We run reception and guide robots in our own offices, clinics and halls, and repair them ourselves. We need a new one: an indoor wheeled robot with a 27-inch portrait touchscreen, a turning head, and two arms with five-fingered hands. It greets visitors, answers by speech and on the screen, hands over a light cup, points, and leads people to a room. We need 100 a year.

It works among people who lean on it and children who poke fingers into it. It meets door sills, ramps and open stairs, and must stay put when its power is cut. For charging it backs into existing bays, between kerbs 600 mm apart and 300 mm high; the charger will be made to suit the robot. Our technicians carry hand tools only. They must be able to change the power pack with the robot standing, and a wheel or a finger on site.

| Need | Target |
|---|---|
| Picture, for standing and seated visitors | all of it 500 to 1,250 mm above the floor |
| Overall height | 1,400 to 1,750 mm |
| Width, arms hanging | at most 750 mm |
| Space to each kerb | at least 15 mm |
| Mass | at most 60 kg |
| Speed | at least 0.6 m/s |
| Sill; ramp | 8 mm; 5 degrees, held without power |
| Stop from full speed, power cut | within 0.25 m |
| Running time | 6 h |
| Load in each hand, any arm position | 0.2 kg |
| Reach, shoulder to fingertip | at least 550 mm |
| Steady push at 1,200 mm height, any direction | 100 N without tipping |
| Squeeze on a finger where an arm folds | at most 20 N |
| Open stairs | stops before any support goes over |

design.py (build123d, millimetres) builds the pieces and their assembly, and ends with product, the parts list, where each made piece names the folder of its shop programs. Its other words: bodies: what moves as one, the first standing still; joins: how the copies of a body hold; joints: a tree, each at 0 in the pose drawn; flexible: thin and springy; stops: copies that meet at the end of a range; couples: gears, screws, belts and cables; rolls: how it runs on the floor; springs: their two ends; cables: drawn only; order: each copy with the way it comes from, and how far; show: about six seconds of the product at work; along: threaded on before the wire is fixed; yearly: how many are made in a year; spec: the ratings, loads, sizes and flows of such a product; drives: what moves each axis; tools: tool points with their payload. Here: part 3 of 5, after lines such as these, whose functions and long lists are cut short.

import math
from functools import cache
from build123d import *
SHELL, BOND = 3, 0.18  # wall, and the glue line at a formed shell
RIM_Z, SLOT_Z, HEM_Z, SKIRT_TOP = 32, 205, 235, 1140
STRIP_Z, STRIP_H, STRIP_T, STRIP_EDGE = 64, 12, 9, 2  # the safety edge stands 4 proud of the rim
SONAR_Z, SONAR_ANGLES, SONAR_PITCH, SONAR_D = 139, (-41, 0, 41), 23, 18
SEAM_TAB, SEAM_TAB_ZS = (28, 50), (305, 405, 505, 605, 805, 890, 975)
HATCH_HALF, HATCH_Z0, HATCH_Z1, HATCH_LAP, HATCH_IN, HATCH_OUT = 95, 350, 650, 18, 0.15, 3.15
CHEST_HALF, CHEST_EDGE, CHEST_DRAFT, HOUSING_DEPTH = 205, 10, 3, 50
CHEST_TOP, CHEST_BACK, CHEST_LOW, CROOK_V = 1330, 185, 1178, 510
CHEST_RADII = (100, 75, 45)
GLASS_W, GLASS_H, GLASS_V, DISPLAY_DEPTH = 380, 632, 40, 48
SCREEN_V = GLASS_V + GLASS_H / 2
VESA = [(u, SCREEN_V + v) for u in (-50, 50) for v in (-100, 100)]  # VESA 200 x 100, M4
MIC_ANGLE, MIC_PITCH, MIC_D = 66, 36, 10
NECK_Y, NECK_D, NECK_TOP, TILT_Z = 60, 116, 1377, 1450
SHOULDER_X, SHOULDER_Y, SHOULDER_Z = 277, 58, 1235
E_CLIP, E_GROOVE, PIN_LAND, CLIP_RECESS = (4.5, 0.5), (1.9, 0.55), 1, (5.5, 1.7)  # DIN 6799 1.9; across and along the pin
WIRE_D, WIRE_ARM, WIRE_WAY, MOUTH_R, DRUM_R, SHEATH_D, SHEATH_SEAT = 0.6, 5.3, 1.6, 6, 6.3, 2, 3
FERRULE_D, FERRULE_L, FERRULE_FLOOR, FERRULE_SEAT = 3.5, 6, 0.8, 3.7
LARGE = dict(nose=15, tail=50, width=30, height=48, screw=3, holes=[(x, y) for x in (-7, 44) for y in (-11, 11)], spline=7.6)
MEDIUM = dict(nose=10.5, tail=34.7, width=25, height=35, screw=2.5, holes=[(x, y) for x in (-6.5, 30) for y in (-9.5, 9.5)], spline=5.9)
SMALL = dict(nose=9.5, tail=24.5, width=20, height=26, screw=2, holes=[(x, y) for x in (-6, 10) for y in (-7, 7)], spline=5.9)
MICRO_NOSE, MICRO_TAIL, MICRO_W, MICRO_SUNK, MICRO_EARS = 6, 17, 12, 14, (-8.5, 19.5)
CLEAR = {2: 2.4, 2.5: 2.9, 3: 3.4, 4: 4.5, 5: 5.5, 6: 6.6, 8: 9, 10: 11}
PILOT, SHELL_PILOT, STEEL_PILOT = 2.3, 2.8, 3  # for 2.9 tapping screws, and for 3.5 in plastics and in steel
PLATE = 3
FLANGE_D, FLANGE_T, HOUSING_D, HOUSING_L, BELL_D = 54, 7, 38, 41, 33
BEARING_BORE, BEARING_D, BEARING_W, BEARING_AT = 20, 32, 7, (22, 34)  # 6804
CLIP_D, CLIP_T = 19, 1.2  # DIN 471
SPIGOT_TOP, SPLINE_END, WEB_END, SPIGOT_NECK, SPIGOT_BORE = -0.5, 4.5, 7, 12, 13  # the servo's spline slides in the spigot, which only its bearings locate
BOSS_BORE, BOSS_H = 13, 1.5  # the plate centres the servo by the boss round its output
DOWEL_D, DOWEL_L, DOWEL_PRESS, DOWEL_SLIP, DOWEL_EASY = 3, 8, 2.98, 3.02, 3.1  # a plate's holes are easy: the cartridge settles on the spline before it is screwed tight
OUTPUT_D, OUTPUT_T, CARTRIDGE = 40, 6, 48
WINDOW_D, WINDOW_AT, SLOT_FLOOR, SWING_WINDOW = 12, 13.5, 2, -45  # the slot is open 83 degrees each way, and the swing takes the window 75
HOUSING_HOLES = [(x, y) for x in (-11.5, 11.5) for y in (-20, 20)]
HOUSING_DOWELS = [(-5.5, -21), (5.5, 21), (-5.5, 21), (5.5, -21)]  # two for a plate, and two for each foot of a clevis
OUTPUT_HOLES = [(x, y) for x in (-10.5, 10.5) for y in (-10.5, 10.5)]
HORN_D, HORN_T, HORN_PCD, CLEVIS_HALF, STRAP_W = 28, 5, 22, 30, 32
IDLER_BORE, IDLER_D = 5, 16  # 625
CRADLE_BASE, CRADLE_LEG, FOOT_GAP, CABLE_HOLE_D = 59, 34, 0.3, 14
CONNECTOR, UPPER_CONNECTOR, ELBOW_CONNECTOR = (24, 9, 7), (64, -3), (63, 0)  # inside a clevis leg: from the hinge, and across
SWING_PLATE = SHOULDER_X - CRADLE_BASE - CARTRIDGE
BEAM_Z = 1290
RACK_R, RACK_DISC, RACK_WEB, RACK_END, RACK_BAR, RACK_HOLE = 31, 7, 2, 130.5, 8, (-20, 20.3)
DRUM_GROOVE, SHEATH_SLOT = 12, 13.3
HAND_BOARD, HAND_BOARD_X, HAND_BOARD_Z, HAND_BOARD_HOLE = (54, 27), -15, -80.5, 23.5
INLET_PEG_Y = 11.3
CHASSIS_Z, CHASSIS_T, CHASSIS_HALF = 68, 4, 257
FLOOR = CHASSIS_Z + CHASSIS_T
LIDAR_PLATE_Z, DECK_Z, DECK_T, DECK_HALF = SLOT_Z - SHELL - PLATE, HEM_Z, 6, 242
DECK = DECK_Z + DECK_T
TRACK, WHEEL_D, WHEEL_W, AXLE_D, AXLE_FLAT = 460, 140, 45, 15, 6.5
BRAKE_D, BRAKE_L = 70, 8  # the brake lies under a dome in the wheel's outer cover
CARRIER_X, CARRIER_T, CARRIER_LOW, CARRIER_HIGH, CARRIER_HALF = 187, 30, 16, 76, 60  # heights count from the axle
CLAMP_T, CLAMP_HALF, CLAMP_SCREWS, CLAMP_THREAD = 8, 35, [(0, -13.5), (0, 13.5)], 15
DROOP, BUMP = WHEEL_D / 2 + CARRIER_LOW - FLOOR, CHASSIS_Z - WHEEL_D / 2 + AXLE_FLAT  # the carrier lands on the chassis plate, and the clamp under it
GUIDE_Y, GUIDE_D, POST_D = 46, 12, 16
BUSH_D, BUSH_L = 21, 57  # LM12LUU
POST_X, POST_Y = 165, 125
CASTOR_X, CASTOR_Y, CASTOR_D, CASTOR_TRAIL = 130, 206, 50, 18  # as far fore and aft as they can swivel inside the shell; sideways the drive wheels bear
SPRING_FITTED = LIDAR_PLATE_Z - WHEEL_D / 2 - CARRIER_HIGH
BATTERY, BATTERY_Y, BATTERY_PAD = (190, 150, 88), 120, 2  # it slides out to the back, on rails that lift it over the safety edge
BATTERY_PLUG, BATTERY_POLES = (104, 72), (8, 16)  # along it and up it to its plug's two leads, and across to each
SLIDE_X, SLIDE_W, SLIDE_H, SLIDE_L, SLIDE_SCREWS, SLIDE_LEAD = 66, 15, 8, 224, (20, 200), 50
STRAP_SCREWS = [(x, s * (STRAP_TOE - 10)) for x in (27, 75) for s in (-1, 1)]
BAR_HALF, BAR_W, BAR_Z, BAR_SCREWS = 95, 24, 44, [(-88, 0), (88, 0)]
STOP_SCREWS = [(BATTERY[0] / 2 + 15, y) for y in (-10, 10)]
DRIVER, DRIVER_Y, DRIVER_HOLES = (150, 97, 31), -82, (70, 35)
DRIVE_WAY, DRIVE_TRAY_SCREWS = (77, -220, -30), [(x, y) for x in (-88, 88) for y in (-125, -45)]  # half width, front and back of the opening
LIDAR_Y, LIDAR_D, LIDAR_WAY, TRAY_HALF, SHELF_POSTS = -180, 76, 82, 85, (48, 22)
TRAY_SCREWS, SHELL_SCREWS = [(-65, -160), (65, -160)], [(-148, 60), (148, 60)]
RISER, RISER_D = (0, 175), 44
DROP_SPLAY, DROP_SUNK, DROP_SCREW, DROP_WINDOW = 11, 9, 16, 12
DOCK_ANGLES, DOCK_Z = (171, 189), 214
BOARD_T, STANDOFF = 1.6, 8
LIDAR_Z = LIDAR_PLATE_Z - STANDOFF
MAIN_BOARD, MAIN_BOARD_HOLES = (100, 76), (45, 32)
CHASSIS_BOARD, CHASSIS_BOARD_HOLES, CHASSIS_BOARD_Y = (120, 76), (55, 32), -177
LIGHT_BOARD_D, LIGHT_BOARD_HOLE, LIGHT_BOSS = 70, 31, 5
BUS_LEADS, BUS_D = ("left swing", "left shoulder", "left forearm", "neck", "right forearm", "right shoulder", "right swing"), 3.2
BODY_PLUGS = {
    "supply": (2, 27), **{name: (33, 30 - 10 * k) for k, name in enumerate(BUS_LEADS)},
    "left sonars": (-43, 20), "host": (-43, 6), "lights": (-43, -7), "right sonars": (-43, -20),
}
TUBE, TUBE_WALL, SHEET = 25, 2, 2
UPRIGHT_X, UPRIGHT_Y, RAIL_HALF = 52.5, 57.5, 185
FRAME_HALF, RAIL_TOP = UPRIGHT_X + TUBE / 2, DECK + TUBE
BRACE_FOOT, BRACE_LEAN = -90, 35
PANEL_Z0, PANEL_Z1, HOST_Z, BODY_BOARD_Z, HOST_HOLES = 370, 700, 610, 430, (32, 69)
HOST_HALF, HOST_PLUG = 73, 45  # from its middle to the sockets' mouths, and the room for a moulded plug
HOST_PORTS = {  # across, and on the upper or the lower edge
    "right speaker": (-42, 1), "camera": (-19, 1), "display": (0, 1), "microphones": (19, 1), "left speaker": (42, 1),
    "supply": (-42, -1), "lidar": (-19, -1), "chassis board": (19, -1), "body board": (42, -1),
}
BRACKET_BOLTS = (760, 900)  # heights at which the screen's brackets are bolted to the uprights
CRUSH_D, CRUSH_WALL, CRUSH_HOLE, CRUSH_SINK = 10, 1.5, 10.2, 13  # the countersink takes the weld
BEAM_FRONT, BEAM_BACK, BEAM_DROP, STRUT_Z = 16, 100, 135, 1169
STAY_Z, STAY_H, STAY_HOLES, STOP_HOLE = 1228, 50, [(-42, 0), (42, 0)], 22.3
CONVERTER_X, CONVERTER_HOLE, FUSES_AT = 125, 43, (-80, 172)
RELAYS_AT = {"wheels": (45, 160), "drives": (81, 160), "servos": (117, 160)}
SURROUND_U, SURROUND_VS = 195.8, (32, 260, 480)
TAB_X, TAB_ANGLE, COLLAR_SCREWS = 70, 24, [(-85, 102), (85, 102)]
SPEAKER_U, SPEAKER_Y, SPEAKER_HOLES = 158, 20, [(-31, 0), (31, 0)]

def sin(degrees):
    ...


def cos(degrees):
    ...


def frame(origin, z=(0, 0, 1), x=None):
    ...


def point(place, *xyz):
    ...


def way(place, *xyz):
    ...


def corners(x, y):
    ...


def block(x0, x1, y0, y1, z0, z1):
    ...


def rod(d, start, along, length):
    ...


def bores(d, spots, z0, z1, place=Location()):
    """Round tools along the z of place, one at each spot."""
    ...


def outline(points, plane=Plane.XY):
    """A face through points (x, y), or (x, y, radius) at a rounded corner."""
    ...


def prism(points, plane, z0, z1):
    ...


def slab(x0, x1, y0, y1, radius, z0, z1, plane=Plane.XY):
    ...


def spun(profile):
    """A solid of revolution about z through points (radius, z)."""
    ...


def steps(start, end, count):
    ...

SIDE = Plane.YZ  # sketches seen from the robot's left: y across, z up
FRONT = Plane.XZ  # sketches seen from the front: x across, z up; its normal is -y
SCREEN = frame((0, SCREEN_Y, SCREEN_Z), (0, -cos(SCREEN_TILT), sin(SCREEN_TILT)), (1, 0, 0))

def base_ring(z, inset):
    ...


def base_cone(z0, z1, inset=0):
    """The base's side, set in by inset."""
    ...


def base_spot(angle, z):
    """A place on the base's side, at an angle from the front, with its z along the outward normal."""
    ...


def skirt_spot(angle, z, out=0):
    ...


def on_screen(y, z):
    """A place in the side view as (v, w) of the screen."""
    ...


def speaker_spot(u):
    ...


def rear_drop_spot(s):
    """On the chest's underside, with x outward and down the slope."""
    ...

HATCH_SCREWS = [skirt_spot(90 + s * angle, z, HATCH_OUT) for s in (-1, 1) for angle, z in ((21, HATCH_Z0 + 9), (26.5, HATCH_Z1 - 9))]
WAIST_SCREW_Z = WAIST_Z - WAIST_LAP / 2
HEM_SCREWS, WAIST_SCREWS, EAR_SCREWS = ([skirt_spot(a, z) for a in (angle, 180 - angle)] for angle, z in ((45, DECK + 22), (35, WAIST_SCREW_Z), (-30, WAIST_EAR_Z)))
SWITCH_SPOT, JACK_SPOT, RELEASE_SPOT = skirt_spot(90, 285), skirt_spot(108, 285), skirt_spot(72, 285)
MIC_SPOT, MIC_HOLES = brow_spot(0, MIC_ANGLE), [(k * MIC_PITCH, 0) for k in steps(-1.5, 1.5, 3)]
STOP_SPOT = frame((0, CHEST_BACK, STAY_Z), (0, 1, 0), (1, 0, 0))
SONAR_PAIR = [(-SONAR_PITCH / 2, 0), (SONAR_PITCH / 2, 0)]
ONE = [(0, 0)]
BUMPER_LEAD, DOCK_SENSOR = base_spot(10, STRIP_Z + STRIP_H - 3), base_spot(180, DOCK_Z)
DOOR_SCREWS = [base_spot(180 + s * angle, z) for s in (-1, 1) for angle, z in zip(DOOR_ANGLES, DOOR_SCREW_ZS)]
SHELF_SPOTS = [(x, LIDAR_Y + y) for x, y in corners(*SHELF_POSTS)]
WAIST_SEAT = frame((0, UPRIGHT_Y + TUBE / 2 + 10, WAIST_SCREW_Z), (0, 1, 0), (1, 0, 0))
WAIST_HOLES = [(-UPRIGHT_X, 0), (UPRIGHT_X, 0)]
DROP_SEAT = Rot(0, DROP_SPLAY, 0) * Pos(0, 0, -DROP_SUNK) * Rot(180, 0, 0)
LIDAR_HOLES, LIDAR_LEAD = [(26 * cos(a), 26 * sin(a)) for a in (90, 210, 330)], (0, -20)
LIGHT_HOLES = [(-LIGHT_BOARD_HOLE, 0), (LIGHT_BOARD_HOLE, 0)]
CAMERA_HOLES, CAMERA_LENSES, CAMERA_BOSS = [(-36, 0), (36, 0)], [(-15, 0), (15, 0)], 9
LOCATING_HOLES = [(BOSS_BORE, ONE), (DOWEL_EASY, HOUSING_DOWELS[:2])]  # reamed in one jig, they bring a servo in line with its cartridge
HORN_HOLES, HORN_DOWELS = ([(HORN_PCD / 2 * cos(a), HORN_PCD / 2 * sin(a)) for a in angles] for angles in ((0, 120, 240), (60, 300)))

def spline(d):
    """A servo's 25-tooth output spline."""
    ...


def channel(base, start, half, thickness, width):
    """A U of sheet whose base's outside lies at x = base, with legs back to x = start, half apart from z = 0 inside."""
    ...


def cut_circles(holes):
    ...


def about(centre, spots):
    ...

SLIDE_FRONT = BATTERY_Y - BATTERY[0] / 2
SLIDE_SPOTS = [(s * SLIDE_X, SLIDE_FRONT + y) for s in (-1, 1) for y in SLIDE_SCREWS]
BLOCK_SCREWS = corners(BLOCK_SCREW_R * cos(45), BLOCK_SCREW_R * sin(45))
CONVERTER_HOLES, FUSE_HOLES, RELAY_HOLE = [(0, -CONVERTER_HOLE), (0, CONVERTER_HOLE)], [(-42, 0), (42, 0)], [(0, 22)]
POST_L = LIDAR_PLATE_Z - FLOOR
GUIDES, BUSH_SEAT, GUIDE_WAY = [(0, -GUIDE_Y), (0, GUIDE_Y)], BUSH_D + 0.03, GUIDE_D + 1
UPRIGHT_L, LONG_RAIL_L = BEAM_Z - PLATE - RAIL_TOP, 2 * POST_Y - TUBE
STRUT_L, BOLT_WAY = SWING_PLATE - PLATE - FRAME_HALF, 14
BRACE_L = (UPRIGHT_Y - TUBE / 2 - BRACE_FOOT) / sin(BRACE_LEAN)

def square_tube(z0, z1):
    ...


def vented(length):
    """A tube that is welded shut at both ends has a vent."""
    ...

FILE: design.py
def make_upright():
    with BuildPart() as upright:
        add(square_tube(0, UPRIGHT_L))
        add([rod(CRUSH_HOLE, (-TUBE, 0, z - RAIL_TOP), (1, 0, 0), 2 * TUBE) for z in BRACKET_BOLTS], mode=Mode.SUBTRACT)
        sink = spun([(0, 0), (CRUSH_SINK / 2, 0), (0, -CRUSH_SINK / 2)])
        add([sink.moved(frame((s * TUBE / 2, 0, z - RAIL_TOP), (s, 0, 0))) for s in (-1, 1) for z in BRACKET_BOLTS], mode=Mode.SUBTRACT)
        add(rod(STEEL_PILOT, (0, 0, WAIST_SCREW_Z - RAIL_TOP), (0, 1, 0), TUBE), mode=Mode.SUBTRACT)
    return upright.part


def make_crush_tube():
    """Welded through an upright and ground flush, it takes the squeeze of a bracket's bolt."""
    with BuildPart() as tube:
        with BuildSketch():
            Circle(CRUSH_D / 2)
            Circle(CRUSH_D / 2 - CRUSH_WALL, mode=Mode.SUBTRACT)
        extrude(amount=TUBE)
    return tube.part


def make_long_rail():
    return vented(LONG_RAIL_L)


def make_shoulder_strut():
    """Props a leg of the shoulder beam off the upright."""
    return vented(STRUT_L)


def make_cross_rail():
    """The deck bolts drop through the upper wall and clamp the lower one."""
    with BuildPart() as rail:
        add(square_tube(-RAIL_HALF, RAIL_HALF))
        add([rod(CLEAR[8], (0, -TUBE, s * POST_X), (0, 1, 0), 2 * TUBE) for s in (-1, 1)], mode=Mode.SUBTRACT)
        add([rod(BOLT_WAY, (0, 0, s * POST_X), (0, 1, 0), TUBE) for s in (-1, 1)], mode=Mode.SUBTRACT)
    return rail.part


def make_brace():
    with BuildPart() as brace:
        add(square_tube(-TUBE, BRACE_L + TUBE))
        split(bisect_by=Plane(origin=(0, 0, 0), z_dir=(0, -sin(BRACE_LEAN), cos(BRACE_LEAN))), keep=Keep.TOP)
        split(bisect_by=Plane(origin=(0, 0, BRACE_L), z_dir=(0, cos(BRACE_LEAN), sin(BRACE_LEAN))), keep=Keep.BOTTOM)
        add(rod(3.5, (0, 0, BRACE_L / 2), (1, 0, 0), TUBE), mode=Mode.SUBTRACT)
    return brace.part


def swing_frame(s):
    return frame((s * SWING_PLATE, SHOULDER_Y, SHOULDER_Z), (s, 0, 0), (0, 0, -1))


PAN_FRAME = frame((0, NECK_Y, BEAM_Z), (0, 0, 1), (0, 1, 0))
PAN_CABLE_HOLE, SWING_CABLE_HOLE = (-33, 0), (-35, 0)
BEAM_MOUNTS = [(swing_frame(1), LARGE, SWING_CABLE_HOLE), (swing_frame(-1), LARGE, SWING_CABLE_HOLE), (PAN_FRAME, MEDIUM, PAN_CABLE_HOLE)]


def make_shoulder_beam():
    with BuildPart() as beam:
        middle = frame((0, (BEAM_FRONT + BEAM_BACK) / 2, 0), (1, 0, 0), (0, 0, 1))
        add(channel(BEAM_Z, BEAM_Z - BEAM_DROP, SWING_PLATE - PLATE, PLATE, BEAM_BACK - BEAM_FRONT).moved(middle))
        for place, servo, cable_hole in BEAM_MOUNTS:
            for d, spots in ((3, HOUSING_HOLES), (CLEAR[servo["screw"]], servo["holes"]), *LOCATING_HOLES, (CABLE_HOLE_D, [cable_hole])):
                add(bores(d, spots, -PLATE, 0, place), mode=Mode.SUBTRACT)
    return beam.part


def make_chest_stay():
    with BuildPart() as stay:
        add(channel(CHEST_BACK - SHELL, UPRIGHT_Y - 4, FRAME_HALF, PLATE, STAY_H).moved(frame((0, 0, STAY_Z), (1, 0, 0), (0, 1, 0))))
        add(bores(STOP_HOLE, ONE, -10, 0, STOP_SPOT) + bores(3, STAY_HOLES, -10, 0, STOP_SPOT), mode=Mode.SUBTRACT)
    return stay.part

def make_left_screen_bracket():
    """In the screen's coordinates: a web that is bolted to the upright's side, and a flange behind the back plate."""
    v0, v1, w, t = SCREEN_V - 115, SCREEN_V + 115, -HOUSING_DEPTH, SHEET
    with BuildPart() as bracket:
        add(prism([(34, w), (FRAME_HALF + t, w, 2 * t), (FRAME_HALF + t, w - 20), (FRAME_HALF, w - 20), (FRAME_HALF, w - t, t), (34, w - t)], FRONT, -v1, -v0))
        edge, (low, high) = UPRIGHT_Y + TUBE / 2, BRACKET_BOLTS
        add(prism([(v0, w - 10), (v1, w - 10), (v1, w - 25), (*on_screen(edge, high + 20), 5), (*on_screen(edge, low - 20), 5), (v0, w - 25)], SIDE, FRAME_HALF, FRAME_HALF + t))
        add(rod(110, (0, *on_screen(-52, 825)), (1, 0, 0), 80), mode=Mode.SUBTRACT)
        add([rod(CLEAR[6], (0, *on_screen(UPRIGHT_Y, z)), (1, 0, 0), 80) for z in BRACKET_BOLTS], mode=Mode.SUBTRACT)
        add(bores(CLEAR[4], VESA[2:], w - 5, w), mode=Mode.SUBTRACT)
    return bracket.part


def make_right_screen_bracket():
    with BuildPart() as bracket:
        add(make_left_screen_bracket().mirror(Plane.YZ))
    return bracket.part


PANEL = frame((0, UPRIGHT_Y + TUBE / 2 + PLATE, 0), (0, 1, 0), (-1, 0, 0))  # x across, y up, z toward the hatch
BODY_BOARD = PANEL * Pos(0, BODY_BOARD_Z, 0) * Rot(0, 0, 90)


def make_board_panel():
    with BuildPart() as panel:
        with BuildSketch(Plane.XY.offset(-PLATE)):
            with Locations((0, (PANEL_Z0 + PANEL_Z1) / 2)):
                RectangleRounded(2 * UPRIGHT_X, PANEL_Z1 - PANEL_Z0, 5)
            cut_circles([(3, about((0, HOST_Z), corners(*HOST_HOLES)) + about((0, BODY_BOARD_Z), corners(*MAIN_BOARD_HOLES[::-1]))), (50, [(0, BODY_BOARD_Z), (0, HOST_Z - 32), (0, HOST_Z + 32)])])
        extrude(amount=PLATE)
    return panel.part


def make_screen_back_plate():
    half = CHEST_HALF - SHELL - 0.6
    with BuildPart() as plate:
        with BuildSketch(Plane.XY.offset(-HOUSING_DEPTH)):
            add(outline([(-half, SHELL + 0.6, 7.5), (half, SHELL + 0.6, 7.5), (half, 640, 7.5), (-half, 640, 7.5)]))
            cut_circles([(CLEAR[4], VESA), (CLEAR[3], [(s * SURROUND_U, v) for s in (-1, 1) for v in SURROUND_VS]), (RISER_D, [(0, SCREEN_V)])])
        extrude(amount=SHEET)
    return plate.part


# ---------------------------------------------------------------- circuit boards
def circuit_board(shape, hole, spots, *more):
    with BuildPart() as board:
        with BuildSketch():
            RectangleRounded(*shape, 2) if isinstance(shape, tuple) else Circle(shape / 2)
            cut_circles([(hole, spots), *more])
        extrude(amount=BOARD_T)
    return board.part


def make_chassis_board():
    return circuit_board(CHASSIS_BOARD, 3.2, corners(*CHASSIS_BOARD_HOLES))


def make_body_board():
    pegs = [spot for name in BUS_LEADS for spot in about(BODY_PLUGS[name], [(0, -1.25)])]  # for upright three-way Nano-Fit sockets
    return circuit_board(MAIN_BOARD, 3.2, corners(*MAIN_BOARD_HOLES), (1.3, pegs))


def make_hand_board():
    pegs = [(x - RACK_HOLE[1], INLET_PEG_Y) for x in (-2.5, 2.5)]  # for a three-way Nano-Fit socket
    return circuit_board(HAND_BOARD, 2.4, [(-HAND_BOARD_HOLE, 0), (HAND_BOARD_HOLE, 0)], (1.7, pegs))


def make_light_board():
    return circuit_board(LIGHT_BOARD_D, 2.4, LIGHT_HOLES)


# ---------------------------------------------------------------- bought parts
def turned(profile):
    with BuildPart() as part:
        with BuildSketch(Plane.XZ):
            Polygon(*profile, align=None)
        revolve(axis=Axis.Z)
    return part.part


def tube_of(outside, inside, length):
    return turned([(inside / 2, 0), (outside / 2, 0), (outside / 2, length), (inside / 2, length)])


def bearing_ring(outside, inside, width, seat):
    """One ring of a ball bearing, with its edges broken on the seat's diameter."""
    free, edge = outside + inside - seat, seat / 2 + (0.3 if seat == inside else -0.3)
    return turned([(free / 2, 0), (edge, 0), (seat / 2, 0.3), (seat / 2, width - 0.3), (edge, width), (free / 2, width)])


def unit(solids, hollows=()):
    with BuildPart() as part:
        for solid in solids:
            add(solid)
        if hollows:
            add(list(hollows), mode=Mode.SUBTRACT)
    return part.part


def hexagon(flats, z0, z1):
    return prism([(flats / 2 / cos(30) * cos(a), flats / 2 / cos(30) * sin(a)) for a in range(0, 360, 60)], Plane.XY, z0, z1)


def screw_size(size):
    standard, sizes = size.split()
    d, length = map(float, sizes.lstrip("M").split("x"))
    return standard, d, length


def make_screw(size):
    standard, d, length = screw_size(size)
    shank = [(0, -length), (0.38 * d, -length), (d / 2, 0.12 * d - length)]
    if standard == "ISO4762":
        r = {2: 3.8, 2.5: 4.5, 3: 5.5, 4: 7, 5: 8.5, 6: 10, 8: 13}[d] / 2
        head = [(d / 2, 0), (r, 0), (r, 0.9 * d), (r - 0.09 * d, d), (0, d)]
    elif standard == "ISO7380":
        r = {3: 5.7, 4: 7.6, 5: 9.5, 6: 10.5}[d] / 2
        head = [(d / 2, 0), (r, 0), (r, 0.08 * d), (0.75 * r, 0.37 * d), (0.4 * r, 0.55 * d), (0, 0.55 * d)]
    elif standard == "WOOD":
        shank, head = [(0, -length), (d / 2, d - length)], [(d / 2, -d / 2), (d, 0), (0, 0)]
    else:
        shank = [(0, -length), (0.1 * d, -length), (d / 2, 0.8 * d - length)]
        head = [(d / 2, 0), (0.95 * d, 0), (0.95 * d, 0.48 * d), (0.62 * d, 0.83 * d), (0, 0.83 * d)]
    top = head[-1][1]
    return unit([spun(shank + head)], [hexagon(0.6 * d, top - 0.35 * d, top)])


def make_nut(d, flats, height):
    return unit([hexagon(flats, 0, height)], [rod(d, (0, 0, 0), (0, 0, 1), height)])


def make_circlip():
    return unit([tube_of(23.8, CLIP_D, CLIP_T)], [block(0, 15, -1, 1, 0, CLIP_T)])


def make_e_clip():
    d, t = E_CLIP
    return unit([tube_of(d, E_GROOVE[0], t)], [prism([(0, 0.8), (-0.7, 0.8), (-d / 2, 1.2), (-d / 2, -1.2), (-0.7, -0.8), (0, -0.8)], Plane.XY, 0, t)])


def make_ferrule():
    r, bore = FERRULE_D / 2, SHEATH_D / 2 + 0.05
    return turned([(0.5, 0), (r, 0), (r, FERRULE_L), (bore + 0.3, FERRULE_L), (bore, FERRULE_L - 0.3), (bore, FERRULE_FLOOR), (0.5, FERRULE_FLOOR)])


def make_arm_connector():
    """Plug and socket, mated, on their adhesive clip at z = 0; they part along x."""
    length, width, height = CONNECTOR
    plug = block(-length / 2, 0, 0.5 - width / 2, width / 2 - 0.5, 1.5, height - 1.5)
    return unit([block(-4, length / 2, -width / 2, width / 2, 0, height - 0.5), plug, block(-9, 0, -1.5, 1.5, height - 1.5, height + 0.5)])


def make_grommet(hole, thickness):
    r = hole / 2
    return turned([(r - 1.2, -1.5), (r + 1.5, -1.5), (r + 1.5, 0), (r - 0.05, 0), (r - 0.05, thickness), (r - 1.2, thickness)])


def make_window_liner():
    """Lines the window of a spigot, flush inside and out."""
    tube = tube_of(WINDOW_D - 0.1, WINDOW_D - 1, 12).moved(frame((0, 0, WINDOW_AT), (-1, 0, 0)))
    return unit([tube & tube_of(19.7, SPIGOT_BORE, CARTRIDGE)])


def make_standoff():
    return unit([hexagon(5.5, 0, STANDOFF), rod(3, (0, 0, 0), (0, 0, -1), 4)], [rod(3, (0, 0, STANDOFF), (0, 0, -1), 6)])


def socket(servo, face, offset=0):
    """The mouth of a servo's keyed bus socket, with z outward."""
    z = 9 - servo["height"]
    if face == "nose":
        return frame((-servo["nose"] - 2, offset, z), (-1, 0, 0), (0, 0, 1))
    return frame((offset, servo["width"] / 2 + 2, z), (0, 1, 0), (0, 0, 1))


SOCKETS = {
    "Swing servo": [socket(LARGE, "nose")],
    "Lift servo": [socket(LARGE, "side", 16), socket(LARGE, "side", 4)],
    "Hinge servo": [socket(LARGE, "side", 12), socket(LARGE, "side", 0)],
    "Twist servo": [socket(MEDIUM, "nose", -5), socket(MEDIUM, "nose", 5)],
    "Wrist servo": [socket(SMALL, "nose")],
}
SHAFT_SUNK, SHAFT_GEAR, SERVO_THREAD = 8, 12, 6


def servo_case(name, servo, idler=False):
    nose, tail, half, height = servo["nose"], servo["tail"], servo["width"] / 2, servo["height"]
    solids = [slab(-nose, tail, -half, half, 2.5, -height, 0)] + [block(-5, 5, -3, 3, -3, 0).moved(mouth) for mouth in SOCKETS[name]]
    hollows = [rod(servo["spline"] + 0.1, (0, 0, 0), (0, 0, -1), SHAFT_SUNK + 0.1)] + bores(servo["screw"], servo["holes"], -SERVO_THREAD, 0)
    hollows += [prism([(-4, -2), (4, -2), (4, 1), (3, 2), (-4, 2)], Plane.XY, -1.5, 0).moved(mouth) for mouth in SOCKETS[name]]
    hollows += [block(-nose - 1, tail + 1, -half - 1, half + 1, z - 0.2, z + 0.2) - slab(0.4 - nose, tail - 0.4, 0.4 - half, half - 0.4, 2.1, z - 1, z + 1) for z in (-0.3 * height, 2.5 - height)]
    if idler:
        solids += [rod(7.5, (0, 0, -height), (0, 0, -1), 1), rod(IDLER_BORE - 0.01, (0, 0, -height), (0, 0, -1), 1 + HORN_T)]
        hollows += bores(servo["screw"], servo["holes"][2:], -height, SERVO_THREAD - height)
    else:
        solids.append(tube_of(BOSS_BORE - 0.03, servo["spline"] + 0.1, BOSS_H))
        hollows += bores(SHAFT_GEAR + 0.2, ONE, -SHAFT_SUNK - 0.1, 3.1 - SHAFT_SUNK)
    return unit(solids, hollows)


def make_servo_shaft(servo):
    inside = bores(SHAFT_GEAR, ONE, -SHAFT_SUNK, 3 - SHAFT_SUNK) + bores(servo["spline"], ONE, -SHAFT_SUNK, BOSS_H)
    return unit([*inside, prism(spline(servo["spline"] - 0.02), Plane.XY, BOSS_H, PLATE + SPLINE_END)])


def make_dowel():
    r = DOWEL_D / 2
    return turned([(0, 0), (r - 0.3, 0), (r, 0.3), (r, DOWEL_L - 0.3), (r - 0.3, DOWEL_L), (0, DOWEL_L)])


def make_servo_horn():
    return unit([rod(LARGE["spline"], (0, 0, -SHAFT_SUNK), (0, 0, 1), SHAFT_SUNK + 1), rod(HORN_D, (0, 0, 1), (0, 0, 1), HORN_T)], bores(3, HORN_HOLES, 1, 1 + HORN_T) + bores(DOWEL_SLIP, HORN_DOWELS, 1, 1 + HORN_T))


def make_finger_servo():
    """The ears' underside is at z = 0."""
    half = MICRO_W / 2
    solids = [slab(-MICRO_NOSE, MICRO_TAIL, -half, half, 1, -MICRO_SUNK, 7), slab(MICRO_EARS[0] - 2, MICRO_EARS[1] + 2, -half, half, 1, 0, 2)]
    return unit(solids, bores(2.3, [(x, 0) for x in MICRO_EARS], 0, 2) + [rod(4.1, (0, 0, 2), (0, 0, 1), 5)])


def make_finger_drum():
    r, rim, z = DRUM_R - WIRE_D / 2, DRUM_R + 0.5, DRUM_GROOVE
    return turned([(0, 2.1), (2, 2.1), (2, 9), (rim, 9), (rim, z - 1.4), (r, z - 1), (r, z + 1), (rim, z + 1.4), (rim, 15), (0, 15)])


def make_hub_stator():
    """Axle, stator and brake; z runs outward from the wheel's middle, and the axle's flat faces -y."""
    seat = CARRIER_X + CARRIER_T / 2 - TRACK / 2
    r = AXLE_D / 2 - 0.015
    profile = [(0, seat - CARRIER_T - 2), (r - 0.5, seat - CARRIER_T - 2), (r, seat - CARRIER_T - 1.5), (r, seat), (11, seat), (11, -14), (48, -14), (48, 14), (BRAKE_D / 2 - 5, 14), (BRAKE_D / 2 - 5, 16 + BRAKE_L), (0, 16 + BRAKE_L)]
    return unit([spun(profile)], [block(-8, 8, -8, -AXLE_FLAT, seat - CARRIER_T - 2, seat - 1)])


def make_hub_wheel():
    r, half = WHEEL_D / 2, WHEEL_W / 2
    tread = [p for z in (-9, 0, 9) for p in ((r, z - 1), (r - 1.5, z - 1), (r - 1.5, z + 1), (r, z + 1))]
    tyre = [(54, -half), (r - 6, -half), (r - 1.5, 3 - half), (r, 7 - half), *tread, (r, half - 7), (r - 1.5, half - 3), (r - 6, half), (54, half)]
    dome = [(BRAKE_D / 2, 20), (BRAKE_D / 2 - 1.5, 20 + BRAKE_L), (0, 20 + BRAKE_L), (0, 16.5 + BRAKE_L), (BRAKE_D / 2 - 4.5, 16.5 + BRAKE_L), (BRAKE_D / 2 - 4.5, 14.5)]
    return turned([(11.05, -20), (52, -20), *tyre, (52, 20), *dome, (48.5, 14.5), (48.5, -14.5), (11.05, -14.5)])


def make_castor_stem():
    return turned([(0, CHASSIS_Z - 12), (5, CHASSIS_Z - 12), (5, CHASSIS_Z - 6), (18, CHASSIS_Z - 6), (18, CHASSIS_Z - 2), (13, CHASSIS_Z), (5, CHASSIS_Z), (5, CHASSIS_Z + 15), (0, CHASSIS_Z + 15)])


def make_castor_fork():
    top, axle = CHASSIS_Z - 6.05, CASTOR_D / 2
    leg = [(-14, top - 1), (14, top - 1), (CASTOR_TRAIL + 9, axle - 8, 6), (CASTOR_TRAIL - 8, axle - 8, 6)]
    solids = [rod(38, (0, 0, top - 6), (0, 0, 1), 6), prism(leg, SIDE, 10.5, 12.5), prism(leg, SIDE, -12.5, -10.5), rod(6, (-14, CASTOR_TRAIL, axle), (1, 0, 0), 28)]
    return unit(solids, [rod(10.1, (0, 0, top - 6), (0, 0, 1), 6)])


def make_castor_wheel():
    r = CASTOR_D / 2
    return turned([(3.05, -10.3), (8, -10.3), (9, -8), (r - 8, -8), (r - 7, -10), (r - 3, -10), (r, -6), (r, 6), (r - 3, 10), (r - 7, 10), (r - 8, 8), (9, 8), (8, 10.3), (3.05, 10.3)])


def make_battery():
    """Its plug and its pull loop are on the rear end."""
    (w, d, h), (along, top) = BATTERY, BATTERY_PLUG
    plug = block(w / 2, along + 5, BATTERY_POLES[0] - 6, BATTERY_POLES[1] + 6, top - 18, top)
    loop = slab(w / 2 - 5, w / 2 + 25, -40, 40, 5, 8, 18) - slab(w / 2 - 5, w / 2 + 22, -37, 37, 2, 8, 18)
    return unit([prism([(-d / 2, 0), (d / 2, 0), (d / 2, h, 5), (-d / 2, h, 5)], SIDE, -w / 2, w / 2), plug, loop])


def make_wheel_driver():
    w, d, h = DRIVER
    fins = [block(x - 1, x + 1, -d / 2 + 16, d / 2 - 16, h - 6, h) for x in steps(-48, 48, 8)]
    return unit([block(-w / 2, w / 2, -d / 2, d / 2, 0, 3), block(12 - w / 2, w / 2 - 12, -d / 2, d / 2, 3, h - 6), *fins], bores(CLEAR[4], corners(*DRIVER_HOLES), 0, 3))


def make_converter():
    fins = [block(x - 1, x + 1, -37, 37, 24, 32) for x in steps(-32, 32, 8)]
    return unit([block(-37, 37, -37, 37, 0, 24), slab(-10, 10, -CONVERTER_HOLE - 7, CONVERTER_HOLE + 7, 4, 0, 3), *fins], bores(CLEAR[4], CONVERTER_HOLES, 0, 3))


def make_fuse_block():
    fuses = [block(x - 2, x + 2, -9, 9, 20, 30) for x in steps(-27.5, 27.5, 5)]
    return unit([block(-36, 36, -20, 20, 0, 20), slab(-49, 49, -9, 9, 4, 0, 3), *fuses], bores(CLEAR[4], FUSE_HOLES, 0, 3))


def make_relay():
    return unit([slab(-14, 14, -14, 14, 2, 0, 30), slab(-8, 8, 0, 29, 4, 0, 3)], bores(CLEAR[4], RELAY_HOLE, 0, 3))


def make_lidar():
    r = LIDAR_D / 2
    return unit([spun([(0, 0), (r, 0), (r, 20), (r - 3, 20), (r - 3, 22), (r - 1, 22), (r - 1, 38), (r - 4, 41), (0, 41)])], bores(3, LIDAR_HOLES, 0, 7))


def make_sonar():
    """Two transducers in push-in sleeves on one bezel."""
    solids = [block(-SONAR_PITCH / 2, SONAR_PITCH / 2, -5, 5, 0, 1.6)] + bores(SONAR_D + 4, SONAR_PAIR, 0, 2) + bores(SONAR_D - 0.2, SONAR_PAIR, -12, 0)
    return unit(solids, [tube_of(14, 9, 2).moved(Pos(x, y, 0.8)) for x, y in SONAR_PAIR])


def make_drop_sensor():
    return unit([slab(-9, 9, -7, 7, 2, 0, 12), slab(0, DROP_SCREW + 5, -5, 5, 2, 0, 2)], bores(CLEAR[3], [(DROP_SCREW, 0)], 0, 2))


def make_dock_sensor():
    return unit(bores(SONAR_D + 4, ONE, 0, 2) + bores(SONAR_D - 0.2, ONE, -12, 0))


def make_bumper_strip():
    top, shoulder = STRIP_Z + STRIP_H, STRIP_T - STRIP_EDGE
    rows = [(STRIP_Z, shoulder), (STRIP_Z + STRIP_EDGE, STRIP_T), (top - STRIP_EDGE, STRIP_T), (top, shoulder)]
    return unit([Solid.make_loft([base_ring(z, -out) for z, out in rows], ruled=True)], [base_cone(RIM_Z, HEM_Z + 10)])


def make_display_cell():
    return block(-168, 168, SCREEN_V - 299, SCREEN_V + 299, -2, 0)


def make_display():
    solids = [slab(-GLASS_W / 2, GLASS_W / 2, GLASS_V, GLASS_V + GLASS_H, 3, -3, 0), block(-178, 178, SCREEN_V - 306, SCREEN_V + 306, -24, -3), slab(-140, 140, SCREEN_V - 220, SCREEN_V + 220, 10, -DISPLAY_DEPTH, -24)]
    return unit(solids, [block(-169, 169, SCREEN_V - 300, SCREEN_V + 300, -2, 0), *bores(4, VESA, -DISPLAY_DEPTH, 10 - DISPLAY_DEPTH)])


def make_host():
    parts = [block(-20, 20, -10, 30, BOARD_T, 6), *(block(x - 1, x + 1, -10, 30, 6, 18) for x in steps(-18, 18, 6))]
    ports = [block(-x - 7, 7 - x, s * (HOST_HALF - 17), s * HOST_HALF, BOARD_T, 12) for x, s in HOST_PORTS.values()]
    return unit([slab(-50, 50, -HOST_HALF, HOST_HALF, 1, 0, BOARD_T), *parts, *ports], bores(3.2, corners(*HOST_HOLES), 0, BOARD_T))


def make_microphones():
    r = CHEST_RADII[0] - SHELL
    boots = bores(MIC_D - 1, MIC_HOLES, -2, SHELL)
    return unit([slab(-64, 64, -7, 7, 2, -4, 1) & rod(2 * r, (-70, 0, -r), (1, 0, 0), 140), *boots], bores(3, MIC_HOLES, -2, SHELL))


def make_speaker():
    cone = spun([(0, 0), (25, 0), (25, -4), (15, -14), (15, -24), (0, -24)])
    return unit([cone, slab(-36, 36, -6, 6, 4, -5, 0)], [spun([(0, 0), (22, 0), (7, -8), (0, -6)]), *bores(3, SPEAKER_HOLES, -5, 0)])


def make_camera():
    return unit([slab(-40, 40, -7, 7, 2, -BOARD_T, 0), *bores(12, CAMERA_LENSES, 0, CAMERA_BOSS + 1), block(-4, 4, -2, 2, -6, -BOARD_T)], bores(2.4, CAMERA_HOLES, -BOARD_T, 0))


def make_stop_button():
    return turned([(0, -42), (10.5, -42), (10.5, -16), (11, -16), (11, 0), (15, 0), (15, 8), (9, 10), (9, 15), (20, 15), (20, 22), (14, 27), (0, 28)])


def make_main_switch():
    """Its body lies behind the wall, from z = 0 down, with a stud at each side."""
    studs = [rod(6, (s * 17, 0, -22), (s, 0, 0), 11) for s in (-1, 1)]
    return unit([spun([(0, -32), (18, -32), (18, -3), (15, 0), (11, 0), (11, 12), (0, 12)]), slab(-3, 3, -10, 10, 2, 12, 24), *studs])


def make_release_switch():
    return turned([(0, -32), (9, -32), (9, -14), (9.5, -14), (9.5, 0), (11, 0), (11, 1.5), (8, 2), (8, 3.5), (0, 3.5)])


def make_jack():
    return turned([(0, -13), (3.25, -13), (3.25, -8), (4, -8), (4, 0), (5, 0), (5, 2), (2.8, 2), (2.8, -6), (0, -6)])


# ---------------------------------------------------------------- where each copy sits, and how it gets there
places, bodies, joins, joints, couples, drives, stops, springs, tools = {}, {"base": []}, [], [], [], [], [], [], []
UP, DOWN, AHEAD, BEHIND = (0, 0, 1), (0, 0, -1), (0, -1, 0), (0, 1, 0)
FLIP = Rot(180, 0, 0)
SCREWS = {  # screws and nuts that sit in metal take medium thread-locker; where they clamp ABS, which it cracks, a dry nylon patch instead
    "Cap screw M2x8": "ISO4762 M2x8", "Cap screw M2.5x8": "ISO4762 M2.5x8", "Cap screw M3x6": "ISO4762 M3x6", "Cap screw M3x8": "ISO4762 M3x8", "Cap screw M3x12": "ISO4762 M3x12",
    "Cap screw M4x12": "ISO4762 M4x12", "Cap screw M6x20": "ISO4762 M6x20", "Cap screw M6x35": "ISO4762 M6x35", "Cap screw M8x20": "ISO4762 M8x20", "Cap screw M8x60": "ISO4762 M8x60",
    "Button screw M3x8": "ISO7380 M3x8", "Button screw M3x16": "ISO7380 M3x16", "Button screw M4x6": "ISO7380 M4x6", "Button screw M4x8": "ISO7380 M4x8", "Button screw M4x10": "ISO7380 M4x10", "Button screw M6x16": "ISO7380 M6x16",
    "Tapping screw 2.2x6.5": "TAPPING 2.2x6.5", "Tapping screw 2.9x9.5": "TAPPING 2.9x9.5", "Tapping screw 3.5x19": "TAPPING 3.5x19",
    "Countersunk screw 3x12": "WOOD 3x12", "Countersunk screw 3.5x16": "WOOD 3.5x16",  # thread-forming screws for plastics, in the wood screw's sizes
}


def put(piece, place=Location(), body="base"):
    places.setdefault(piece, []).append(place)
    name = f"{piece}-{len(places[piece])}"
    bodies.setdefault(body, []).append(name)
    return name


def step(copies, side=None, travel=0):
    entry = {"put": [copies] if isinstance(copies, str) else list(copies)}
    return entry if side is None else {**entry, "from": list(side), "travel": travel}


def winding(entry, *moves):
    """The same step, on a way of several straight moves."""
    return {"put": entry["put"], "path": [list(move) for move in moves]}


def group(name, inner, side, travel):
    return [{"group": name, "steps": inner}, step("@" + name, side, travel)]


def screws(piece, place, spots=((0, 0),), body="base"):
    """Screws whose heads bear on the plane of place, driven in from its z."""
    return step([put(piece, place * Pos(x, y, 0), body) for x, y in spots], way(place, 0, 0, 1), screw_size(SCREWS[piece])[2] + 1)


def under(place, z):
    """The plane z of place, seen from below, with its x and y kept in line."""
    return place * Pos(0, 0, z) * FLIP


def mirrored(spots):
    return [(x, -y) for x, y in spots]


def hinge(name, on, moves, place, axis, limits=None, drawn=0, **more):
    joint = {"name": name, "type": "hinge", "on": on, "moves": moves, "at": list(place.position), "axis": list(way(place, *axis)), **more}
    joints.append({**joint, "range": [limit - drawn for limit in limits]} if limits else joint)


def drive(joint, by, rated, peak, speed, brake=False):
    drives.append({"joint": joint, "by": list(by), "rated": rated, "peak": peak, "speed": speed, "brake": brake})


def cartridge(name, place, turned, fixed, moving, servo_piece, servo, windows=(0,), shaft="Spigot", dowels=2):
    """A servo behind a plate, and a spigot in two bearings before it. Gives the servo's two copies, the steps for the servo, and those for the cartridge."""
    out, back, on_beam = way(place, 0, 0, 1), way(place, 0, 0, -1), fixed == "base"
    pair = put(servo_piece, place * Pos(0, 0, -PLATE), fixed), put(servo_piece + " shaft", turned * Pos(0, 0, -PLATE), moving)
    first = [step(pair, back, 8), screws(f"Cap screw M{servo['screw']}x8", place, servo["holes"], fixed)]
    barrel, spindle = put("Beam housing" if on_beam else "Bearing housing", place, fixed), put(shaft, turned, moving)
    pins = [put("Pin 3x8", place * Pos(x, y, -PLATE), fixed) for x, y in HOUSING_DOWELS[:dowels]]
    rings = [(put("Bearing 6804 outer", place * Pos(0, 0, z), fixed), put("Bearing 6804 inner", turned * Pos(0, 0, z), moving)) for z in BEARING_AT]
    clip = put("Circlip", turned * Pos(0, 0, BEARING_AT[0] - CLIP_T), moving)
    joins.extend([[pin, barrel, "press"] for pin in pins] + [[outer, barrel, "press"] for outer, _ in rings] + [[inner, spindle, "press"] for _, inner in rings] + [[clip, spindle, "snap"]])
    liners = [step(glued("Window liner", mouth, spindle, moving), way(mouth, -1, 0, 0), 10) for mouth in (turned * Rot(0, 0, window) for window in windows)]
    # The spigot is pressed into the output bearing while a tube through the empty bell backs that bearing's inner ring
    inner = [step(barrel), step(pins, back, DOWEL_L), step(rings[1], out, 8), *group(spindle + " with its liner", [step(spindle), *liners], out, 44)]
    # The servo-side bearing follows under a sleeve on both its rings, with the housing and the spigot each backed at its flange
    inner += [step(rings[0], back, 30), step(clip, back, 25)]
    bolts = screws("Cap screw M3x12", place * Pos(0, 0, FLANGE_T), HOUSING_HOLES) if on_beam else screws("Cap screw M3x8", under(place, -PLATE), HOUSING_HOLES, fixed)
    return pair, first, group(name + " cartridge", inner, out, 50) + [{**bolts, "travel": 55} if on_beam else bolts]


def hinge_servo(place, fork, body, fork_body, piece):
    """A large servo in its cradle at place, with horn and idler for the clevis at fork. Gives the servo's two copies, the cradle, the steps that fit the servo, and those that screw the clevis on."""
    face, leg = LARGE["height"] / 2, LARGE["height"] / 2 + PLATE
    pair = put(piece, place * Pos(0, 0, face), body), put(piece + " horn", fork * Pos(0, 0, face), fork_body)
    cradle = put("Servo cradle", place, body)
    seat = fork * Pos(0, 0, -CLEVIS_HALF)
    cup, outer, inner = put("Idler cup", seat * Pos(0, 0, HORN_T) * FLIP, fork_body), put("Bearing 625 outer", seat, fork_body), put("Bearing 625 inner", place * Pos(0, 0, -CLEVIS_HALF), body)
    joins.append([outer, cup, "press"])  # the inner ring slides onto the servo's boss by hand
    idler = way(place, 0, 0, -1)
    fit = [step(pair, way(place, -1, 0, 0), 40), screws("Button screw M3x8", place * Pos(0, 0, leg), LARGE["holes"][2:], body), screws("Button screw M3x8", under(place, -leg), LARGE["holes"][2:], body)]
    fit += group(cup + " with its bearing", [step(cup), step((outer, inner), idler, 6)], idler, 6)
    pins = [put("Pin 3x8", fork * Pos(x, y, CLEVIS_HALF - HORN_T), fork_body) for x, y in HORN_DOWELS]  # they carry the torque
    joins.extend([pin, pair[1], "glue"] for pin in pins)  # pushed in by hand with retaining compound, which spares the servo's bearings
    close = [step(pins, -idler, DOWEL_L + 1), screws("Button screw M3x8", fork * Pos(0, 0, CLEVIS_HALF + PLATE), HORN_HOLES, fork_body), screws("Button screw M3x8", under(fork, -CLEVIS_HALF - PLATE), HORN_HOLES, fork_body)]
    return pair, cradle, fit, close


def clevis(piece, screw, place, base, body, side, travel):
    """Two cheeks screwed to a spigot's flange, with a grommet between their feet."""
    cheeks = [put(piece, half, body) for half in (place, place * FLIP)]
    return [*(step(half, side, travel) for half in cheeks), base_screws(screw, place, base, body), base_grommet(place, base, cheeks[0], body)]


def base_screws(piece, place, base, body):
    """Four screws from inside a cradle or clevis through its base."""
    return screws(piece, place * frame((base - PLATE, 0, 0), (-1, 0, 0), (0, 1, 0)), OUTPUT_HOLES, body)


def board(piece, place, holes):
    """A board on four standoffs."""
    out = way(place, 0, 0, 1)
    posts = [put("Standoff", place * Pos(x, y, 0)) for x, y in corners(*holes)]
    return [step(posts, out, 5), step(put(piece, place * Pos(0, 0, STANDOFF)), out, 20), screws("Cap screw M3x6", place * Pos(0, 0, STANDOFF + BOARD_T), corners(*holes))]


def sonar(spot, shell, piece="Sonar pair"):
    """Bedded in silicone, so that the shell doesn't carry its ring."""
    return step(glued(piece, spot * Pos(0, 0, 0.1), shell), way(spot, 0, 0, 1), 14)


def drop_sensor(spot, shell, side, travel):
    """Screwed to its wedge on the bench, and bonded in with it."""
    wedge, seat = glued("Sensor wedge", spot, shell), spot * DROP_SEAT
    inner = [step(wedge), step(put("Drop sensor", seat), way(seat, 0, 0, 1), 5), screws("Tapping screw 2.9x9.5", seat * Pos(DROP_SCREW, 0, 2))]
    return group(wedge + " with its sensor", inner, side, travel)


def glued(piece, place, to, body="base"):
    copy = put(piece, place, body)
    joins.append([copy, to, "glue"])
    return copy


def grommet(piece, place, plate, body="base"):
    """Its lip lies on the plane of place, and its sleeve runs along z."""
    return step(glued(piece, place, plate, body), way(place, 0, 0, -1), 8)


def base_grommet(place, base, plate, body):
    return grommet("Grommet 14", place * frame((base - PLATE, 0, 0), (1, 0, 0)), plate, body)


BAY = Pos(0, BATTERY_Y, FLOOR) * Rot(0, 0, 90)
PACK = BAY * Pos(0, 0, SLIDE_H)

def chassis():
    plate, floor = put("Chassis plate"), Pos(0, 0, FLOOR)
    order = [step(plate)]
    for k, (x, y) in enumerate(corners(CASTOR_X, CASTOR_Y), 1):
        at, fork, wheel = Pos(x, y, 0), f"castor fork {k}", f"castor wheel {k}"
        hub = at * frame((0, CASTOR_TRAIL, CASTOR_D / 2), (1, 0, 0))
        order.append(step([put("Castor stem", at), put("Castor fork", at, fork), put("Castor wheel", hub, wheel)], DOWN, 20))
        hinge(f"castor {k} swivel", "base", fork, at * Pos(0, 0, CHASSIS_Z - 9), UP)
        hinge(f"castor {k} wheel", fork, wheel, hub, UP)
    order.append(step([put("Nut M10", floor * Pos(x, y, 0)) for x, y in corners(CASTOR_X, CASTOR_Y)], UP, 15))
    guides, wheels = [], []
    for side, turn in (("left", Rot(0, 0, 0)), ("right", Rot(0, 0, 180))):
        body, axle = side + " carrier", turn * Pos(CARRIER_X, 0, WHEEL_D / 2)
        hub = turn * frame((TRACK / 2, 0, WHEEL_D / 2), (1, 0, 0), (0, 1, 0))
        carrier = put("Wheel carrier", axle, body)
        bushes = [glued("Guide bush", axle * Pos(x, y, CARRIER_LOW), carrier, body) for x, y in GUIDES]
        motor = put("Hub motor stator", hub, body), put("Hub motor wheel", hub, side + " wheel")
        clamp = put("Axle clamp", axle * Pos(0, 0, -AXLE_FLAT - CLAMP_T), body)
        order += group(side + " carrier", [step(carrier), step(bushes, DOWN, BUSH_L + 2)], UP, 100)
        wheels += [step(motor, DOWN, WHEEL_D), step(clamp, DOWN, 40), screws("Cap screw M6x20", under(axle, -AXLE_FLAT - CLAMP_T), CLAMP_SCREWS, body)]
        feet = [turn * Pos(CARRIER_X, y, FLOOR) for y in (-GUIDE_Y, GUIDE_Y)]
        posts = [put("Guide post", foot) for foot in feet]
        coils = [put("Wheel spring", foot * Pos(0, 0, POST_L - SPRING_FITTED)) for foot in feet]
        order += [step(posts, UP, 80), screws("Button screw M6x16", under(turn, CHASSIS_Z), [(CARRIER_X, y) for y in (-GUIDE_Y, GUIDE_Y)])]
        guides += coils
        springs.extend({"copy": coil, "from": ["base", list(point(foot, 0, 0, POST_L))], "to": [body, list(point(foot, 0, 0, POST_L - SPRING_FITTED))]} for coil, foot in zip(coils, feet))
        joints.append({"name": side + " suspension", "type": "slide", "on": "base", "moves": body, "at": list(axle.position), "axis": list(UP), "range": [-DROOP, BUMP]})
        stops.extend([{"joint": side + " suspension", "at": -DROOP, "between": [carrier, plate]}, {"joint": side + " suspension", "at": BUMP, "between": [clamp, plate]}])
        hinge(side + " wheel", body, side + " wheel", Pos(hub.position), (1, 0, 0))
        drive(side + " wheel", motor, 4, 10, 573, brake=True)
    order += [step([put("Chassis post", floor * Pos(x, y, 0)) for x, y in corners(POST_X, POST_Y)], UP, 130), screws("Cap screw M8x20", under(Location(), CHASSIS_Z), corners(POST_X, POST_Y))]
    order += [step([put("Battery rail", floor * Pos(s * SLIDE_X, SLIDE_FRONT, 0)) for s in (-1, 1)], UP, 130), screws("Tapping screw 2.9x9.5", under(Location(), CHASSIS_Z), mirrored(SLIDE_SPOTS))]
    for piece, place, spots in (("Battery stop", BAY * Rot(0, 0, 180), STOP_SCREWS), ("Battery strap", BAY, STRAP_SCREWS)):
        order += [step(put(piece, place), UP, 130), screws("Button screw M4x6", place * Pos(0, 0, SHEET), spots)]
    top, deck = put("Lidar plate"), put("Deck")
    order += [step(guides, UP, 95), step(top, UP, 10), screws("Button screw M6x16", Pos(0, 0, LIDAR_PLATE_Z + PLATE), corners(CARRIER_X, GUIDE_Y))]
    order.append(grommet("Grommet 44", under(Pos(*RISER, 0), LIDAR_PLATE_Z + PLATE), top))
    shell = put("Base shell")
    inner = [step(shell), step(glued("Bumper strip", Location(), shell), UP, 170)]
    inner += [winding(step(glued("Screw boss", under(spot, -SHELL - BOND / 2), shell)), way(spot, 0, 0, -1) * 20, (0, 0, -170)) for spot in DOOR_SCREWS]
    for angle in DOCK_ANGLES:
        spot = base_spot(angle, DOCK_Z)
        inner += [step(put("Dock contact", spot * Pos(0, 0, 0.1)), way(spot, 0, 0, 1), 14), step(put("Nut M6", under(spot, -SHELL - 0.1)), way(spot, 0, 0, -1), 12)]
    order += group("base shell", inner, UP, 180) + [screws("Button screw M3x8", Pos(0, 0, SLOT_Z), SHELL_SCREWS)]
    order += [sonar(base_spot(angle, SONAR_Z), shell) for angle in SONAR_ANGLES] + [sonar(DOCK_SENSOR, shell, "Dock sensor")]
    order += [step(put("Lidar tray"), UP, 50), screws("Button screw M3x8", Pos(0, 0, SLOT_Z + SHEET), TRAY_SCREWS)]
    order += [step([put("Deck spacer", Pos(x, y, LIDAR_PLATE_Z + PLATE)) for x, y in corners(POST_X, POST_Y)], UP, 40), step(deck, UP, 10)]
    return order + [grommet("Deck grommet", under(Pos(*RISER, 0), DECK), deck)], wheels


def from_below():
    """Lidar and drive tray go in while the chassis plate stands on trestles, and come out so with every shell left on."""
    at = Pos(0, LIDAR_Y, LIDAR_Z - PLATE)
    shelf = put("Lidar shelf", at)
    inner = [step(shelf), grommet("Grommet 14", at * Pos(*LIDAR_LEAD, 0), shelf), step(put("Lidar", at * Pos(0, 0, PLATE)), UP, 20), screws("Cap screw M3x8", at * FLIP, mirrored(LIDAR_HOLES))]
    order = [step([put("Standoff", under(Pos(x, y, 0), LIDAR_PLATE_Z)) for x, y in SHELF_SPOTS], DOWN, 150)]
    order += group("lidar", inner, DOWN, 200) + [screws("Cap screw M3x8", at * FLIP, corners(*SHELF_POSTS))]
    seat = Pos(0, 0, CHASSIS_Z)
    driver = seat * Pos(0, DRIVER_Y, 0)
    inner = [step(put("Drive tray", seat * Pos(0, 0, -DECK_T))), step(put("Wheel driver", driver), UP, 20), screws("Button screw M4x8", driver * Pos(0, 0, 3), corners(*DRIVER_HOLES))]
    inner += board("Chassis board", seat * Pos(0, CHASSIS_BOARD_Y, 0), CHASSIS_BOARD_HOLES)
    return order + group("drive tray", inner, DOWN, 70) + [screws("Button screw M4x10", under(seat, -DECK_T), mirrored(DRIVE_TRAY_SCREWS))]


def battery():
    """It is changed through the door in the base's back, with the robot standing."""
    seat = BAY * frame((BATTERY[0] / 2 + BATTERY_PAD, 0, BAR_Z), (1, 0, 0), (0, 1, 0))
    bar = put("Battery bar", seat)
    order = [step(put("Battery", PACK), BEHIND, 260), *group("battery bar", [step(bar), step(glued("Battery pad", seat * FLIP, bar), AHEAD, 10)], BEHIND, 70)]
    order += [{**screws("Button screw M3x8", seat * Pos(0, 0, PLATE), BAR_SCREWS), "travel": 70}, step(put("Battery door"), BEHIND, 30)]
    return order + shell_screws([spot * Pos(0, 0, HATCH_OUT) for spot in DOOR_SCREWS])


def torso_frame():
    """MIG welded in a jig, then powder coated."""
    middle = DECK + TUBE / 2
    cross = [put("Cross rail", frame((0, y, middle), (1, 0, 0), (0, 1, 0))) for y in (-POST_Y, POST_Y)]
    rails = [put("Long rail", frame((x, -LONG_RAIL_L / 2, middle), BEHIND, (1, 0, 0))) for x in (-UPRIGHT_X, UPRIGHT_X)]
    uprights = [put("Upright", Pos(x, UPRIGHT_Y, RAIL_TOP)) for x in (-UPRIGHT_X, UPRIGHT_X)]
    braces = [put("Brace", Pos(x, BRACE_FOOT, RAIL_TOP) * Rot(-BRACE_LEAN, 0, 0)) for x in (-UPRIGHT_X, UPRIGHT_X)]
    beam, stay, panel = put("Shoulder beam"), put("Chest stay"), put("Board panel", PANEL)
    struts = [put("Shoulder strut", frame((s * FRAME_HALF, UPRIGHT_Y, STRUT_Z), (s, 0, 0), DOWN)) for s in (-1, 1)]
    for rail, upright, brace, strut in zip(rails, uprights, braces, struts):
        joins.extend([a, b, "weld"] for a, b in ((rail, cross[0]), (rail, cross[1]), (upright, rail), (brace, rail), (brace, upright), (beam, upright), (stay, upright), (panel, upright), (strut, upright), (strut, beam)))
    sleeves = []
    for x, upright in zip((-UPRIGHT_X, UPRIGHT_X), uprights):
        for z in BRACKET_BOLTS:
            sleeves.append(put("Crush tube", frame((x - TUBE / 2, UPRIGHT_Y, z), (1, 0, 0))))
            joins.append([sleeves[-1], upright, "weld"])
    inner = [step(cross[0]), step(rails, BEHIND, 10), step(cross[1], BEHIND, 10), step(uprights, UP, 10), step(sleeves, (1, 0, 0), TUBE + 5), step(braces, (0, -0.7, 0.7), 250), step(panel, BEHIND, 80),
             step(stay, BEHIND, 100), step(beam, UP, 140), step(struts, AHEAD, 60)]
    order = group("torso frame", inner, UP, 10) + [{**screws("Cap screw M8x60", Pos(0, 0, DECK + TUBE_WALL), corners(POST_X, POST_Y)), "travel": 90}]
    for place, _, cable_hole in BEAM_MOUNTS:
        order.append(grommet("Grommet 14", place * Pos(*cable_hole, -PLATE), beam))
    for piece, (x, y), holes in (("Servo converter", (CONVERTER_X, 0), CONVERTER_HOLES), ("Logic converter", (-CONVERTER_X, 0), CONVERTER_HOLES), ("Fuse block", FUSES_AT, FUSE_HOLES), *(("Stop relay", at, RELAY_HOLE) for at in RELAYS_AT.values())):
        order += [step(put(piece, Pos(x, y, DECK)), UP, 60), screws("Button screw M4x8", Pos(x, y, DECK + 3), holes)]
    return order + board("Body board", BODY_BOARD, MAIN_BOARD_HOLES) + board("Host", PANEL * Pos(0, HOST_Z, 0), HOST_HOLES)


def screen():
    """Display, back plate and brackets are screwed together on the bench, and come off the uprights as one."""
    behind = way(SCREEN, 0, 0, -1)
    plate = put("Screen back plate", SCREEN)
    inner = [step([put("Display", SCREEN), put("Display cell", SCREEN)]), step(plate, behind, 10), grommet("Grommet 44", SCREEN * Pos(0, SCREEN_V, -HOUSING_DEPTH), plate),
             step([put("Right screen bracket", SCREEN), put("Left screen bracket", SCREEN)], behind, 10), screws("Cap screw M4x12", under(SCREEN, -HOUSING_DEPTH - SHEET), mirrored(VESA))]
    order = group("screen", inner, AHEAD, 330)
    for s in (-1, 1):
        seats = [frame((s * (FRAME_HALF + SHEET), UPRIGHT_Y, z), (s, 0, 0)) for z in BRACKET_BOLTS]
        order += [*(screws("Cap screw M6x35", seat) for seat in seats), step([put("Nut M6", under(seat, -SHEET - TUBE)) for seat in seats], (-s, 0, 0), 10)]
    return order


def seam_tabs(half, heights, side):
    return step([glued("Seam tab", skirt_spot(angle, z, -SHELL - BOND), half) for angle in (0, 180) for z in heights], side, 30)


def shell_screws(spots):
    return [screws("Tapping screw 3.5x19", spot * Pos(0, 0, 0.1)) for spot in spots]


def skirt_and_screen():
    front, back = put("Skirt front"), put("Skirt back")
    blocks = ("Skirt block A", "Skirt block B")
    feet = [put(piece) for piece in blocks] + [glued(piece, Rot(0, 0, 180), front) for piece in blocks]
    order = [step(feet, UP, 50), screws("Cap screw M4x12", Pos(0, 0, DECK + 6), BLOCK_SCREWS)]
    order += [step(put("Waist"), BEHIND, 150), {**screws("Tapping screw 3.5x19", WAIST_SEAT, WAIST_HOLES), "travel": 60}]
    order += group("skirt front", [step(front), seam_tabs(front, SEAM_TAB_ZS[::2], BEHIND)], AHEAD, 280) + shell_screws(EAR_SCREWS) + screen()
    switch, release, jack = SWITCH_SPOT, RELEASE_SPOT, JACK_SPOT
    seats = [under(spot, -HATCH_OUT - SHELL - BOND) for spot in HATCH_SCREWS]
    inner = [step(back), seam_tabs(back, SEAM_TAB_ZS[1::2], AHEAD), *(step(glued("Screw boss", seat, back), way(seat, 0, 0, 1), 5) for seat in seats),
             step(put("Main switch", switch * Pos(0, 0, -SHELL - 0.15)), way(switch, 0, 0, -1), 30), step(put("Nut M22", switch * Pos(0, 0, 0.05)), way(switch, 0, 0, 1), 25),
             step(put("Brake release", release * Pos(0, 0, 0.05)), way(release, 0, 0, 1), 35), step(put("Nut M19", under(release, -SHELL - 0.3)), way(release, 0, 0, -1), 32),
             step(put("Charge socket", jack * Pos(0, 0, 0.1)), way(jack, 0, 0, 1), 15), step(put("Nut M8", under(jack, -SHELL - 0.1)), way(jack, 0, 0, -1), 12)]
    return order + group("skirt back", inner, BEHIND, 280) + shell_screws(HEM_SCREWS + WAIST_SCREWS)


def chest_back():
    shell = put("Chest back", SCREEN)
    inner = [step(shell), step([glued("Chest tab", Pos(x, 0, 0), shell) for x in (-TAB_X, TAB_X)], (0, -0.94, -0.34), 60)]
    inner.append(step([glued("Screw boss", under(Pos(x, y, 0), CHEST_TOP - SHELL - BOND), shell) for x, y in COLLAR_SCREWS], (0, -0.94, -0.34), 200))
    for u in (-SPEAKER_U, SPEAKER_U):
        spot = speaker_spot(u)
        inner += [step(put("Speaker", spot * Pos(0, 0, -SHELL)), AHEAD, 130), screws("Button screw M3x8", spot, SPEAKER_HOLES)]
    inner += [entry for s in (-1, 1) for entry in drop_sensor(rear_drop_spot(s), shell, AHEAD, 260)]
    order = group("chest back", inner, BEHIND, 330) + [screws("Button screw M3x8", STOP_SPOT, STAY_HOLES)]
    return order + [step(put("Stop button", STOP_SPOT), BEHIND, 45), step(put("Nut M22", under(STOP_SPOT, -SHELL - PLATE)), AHEAD, 40)]
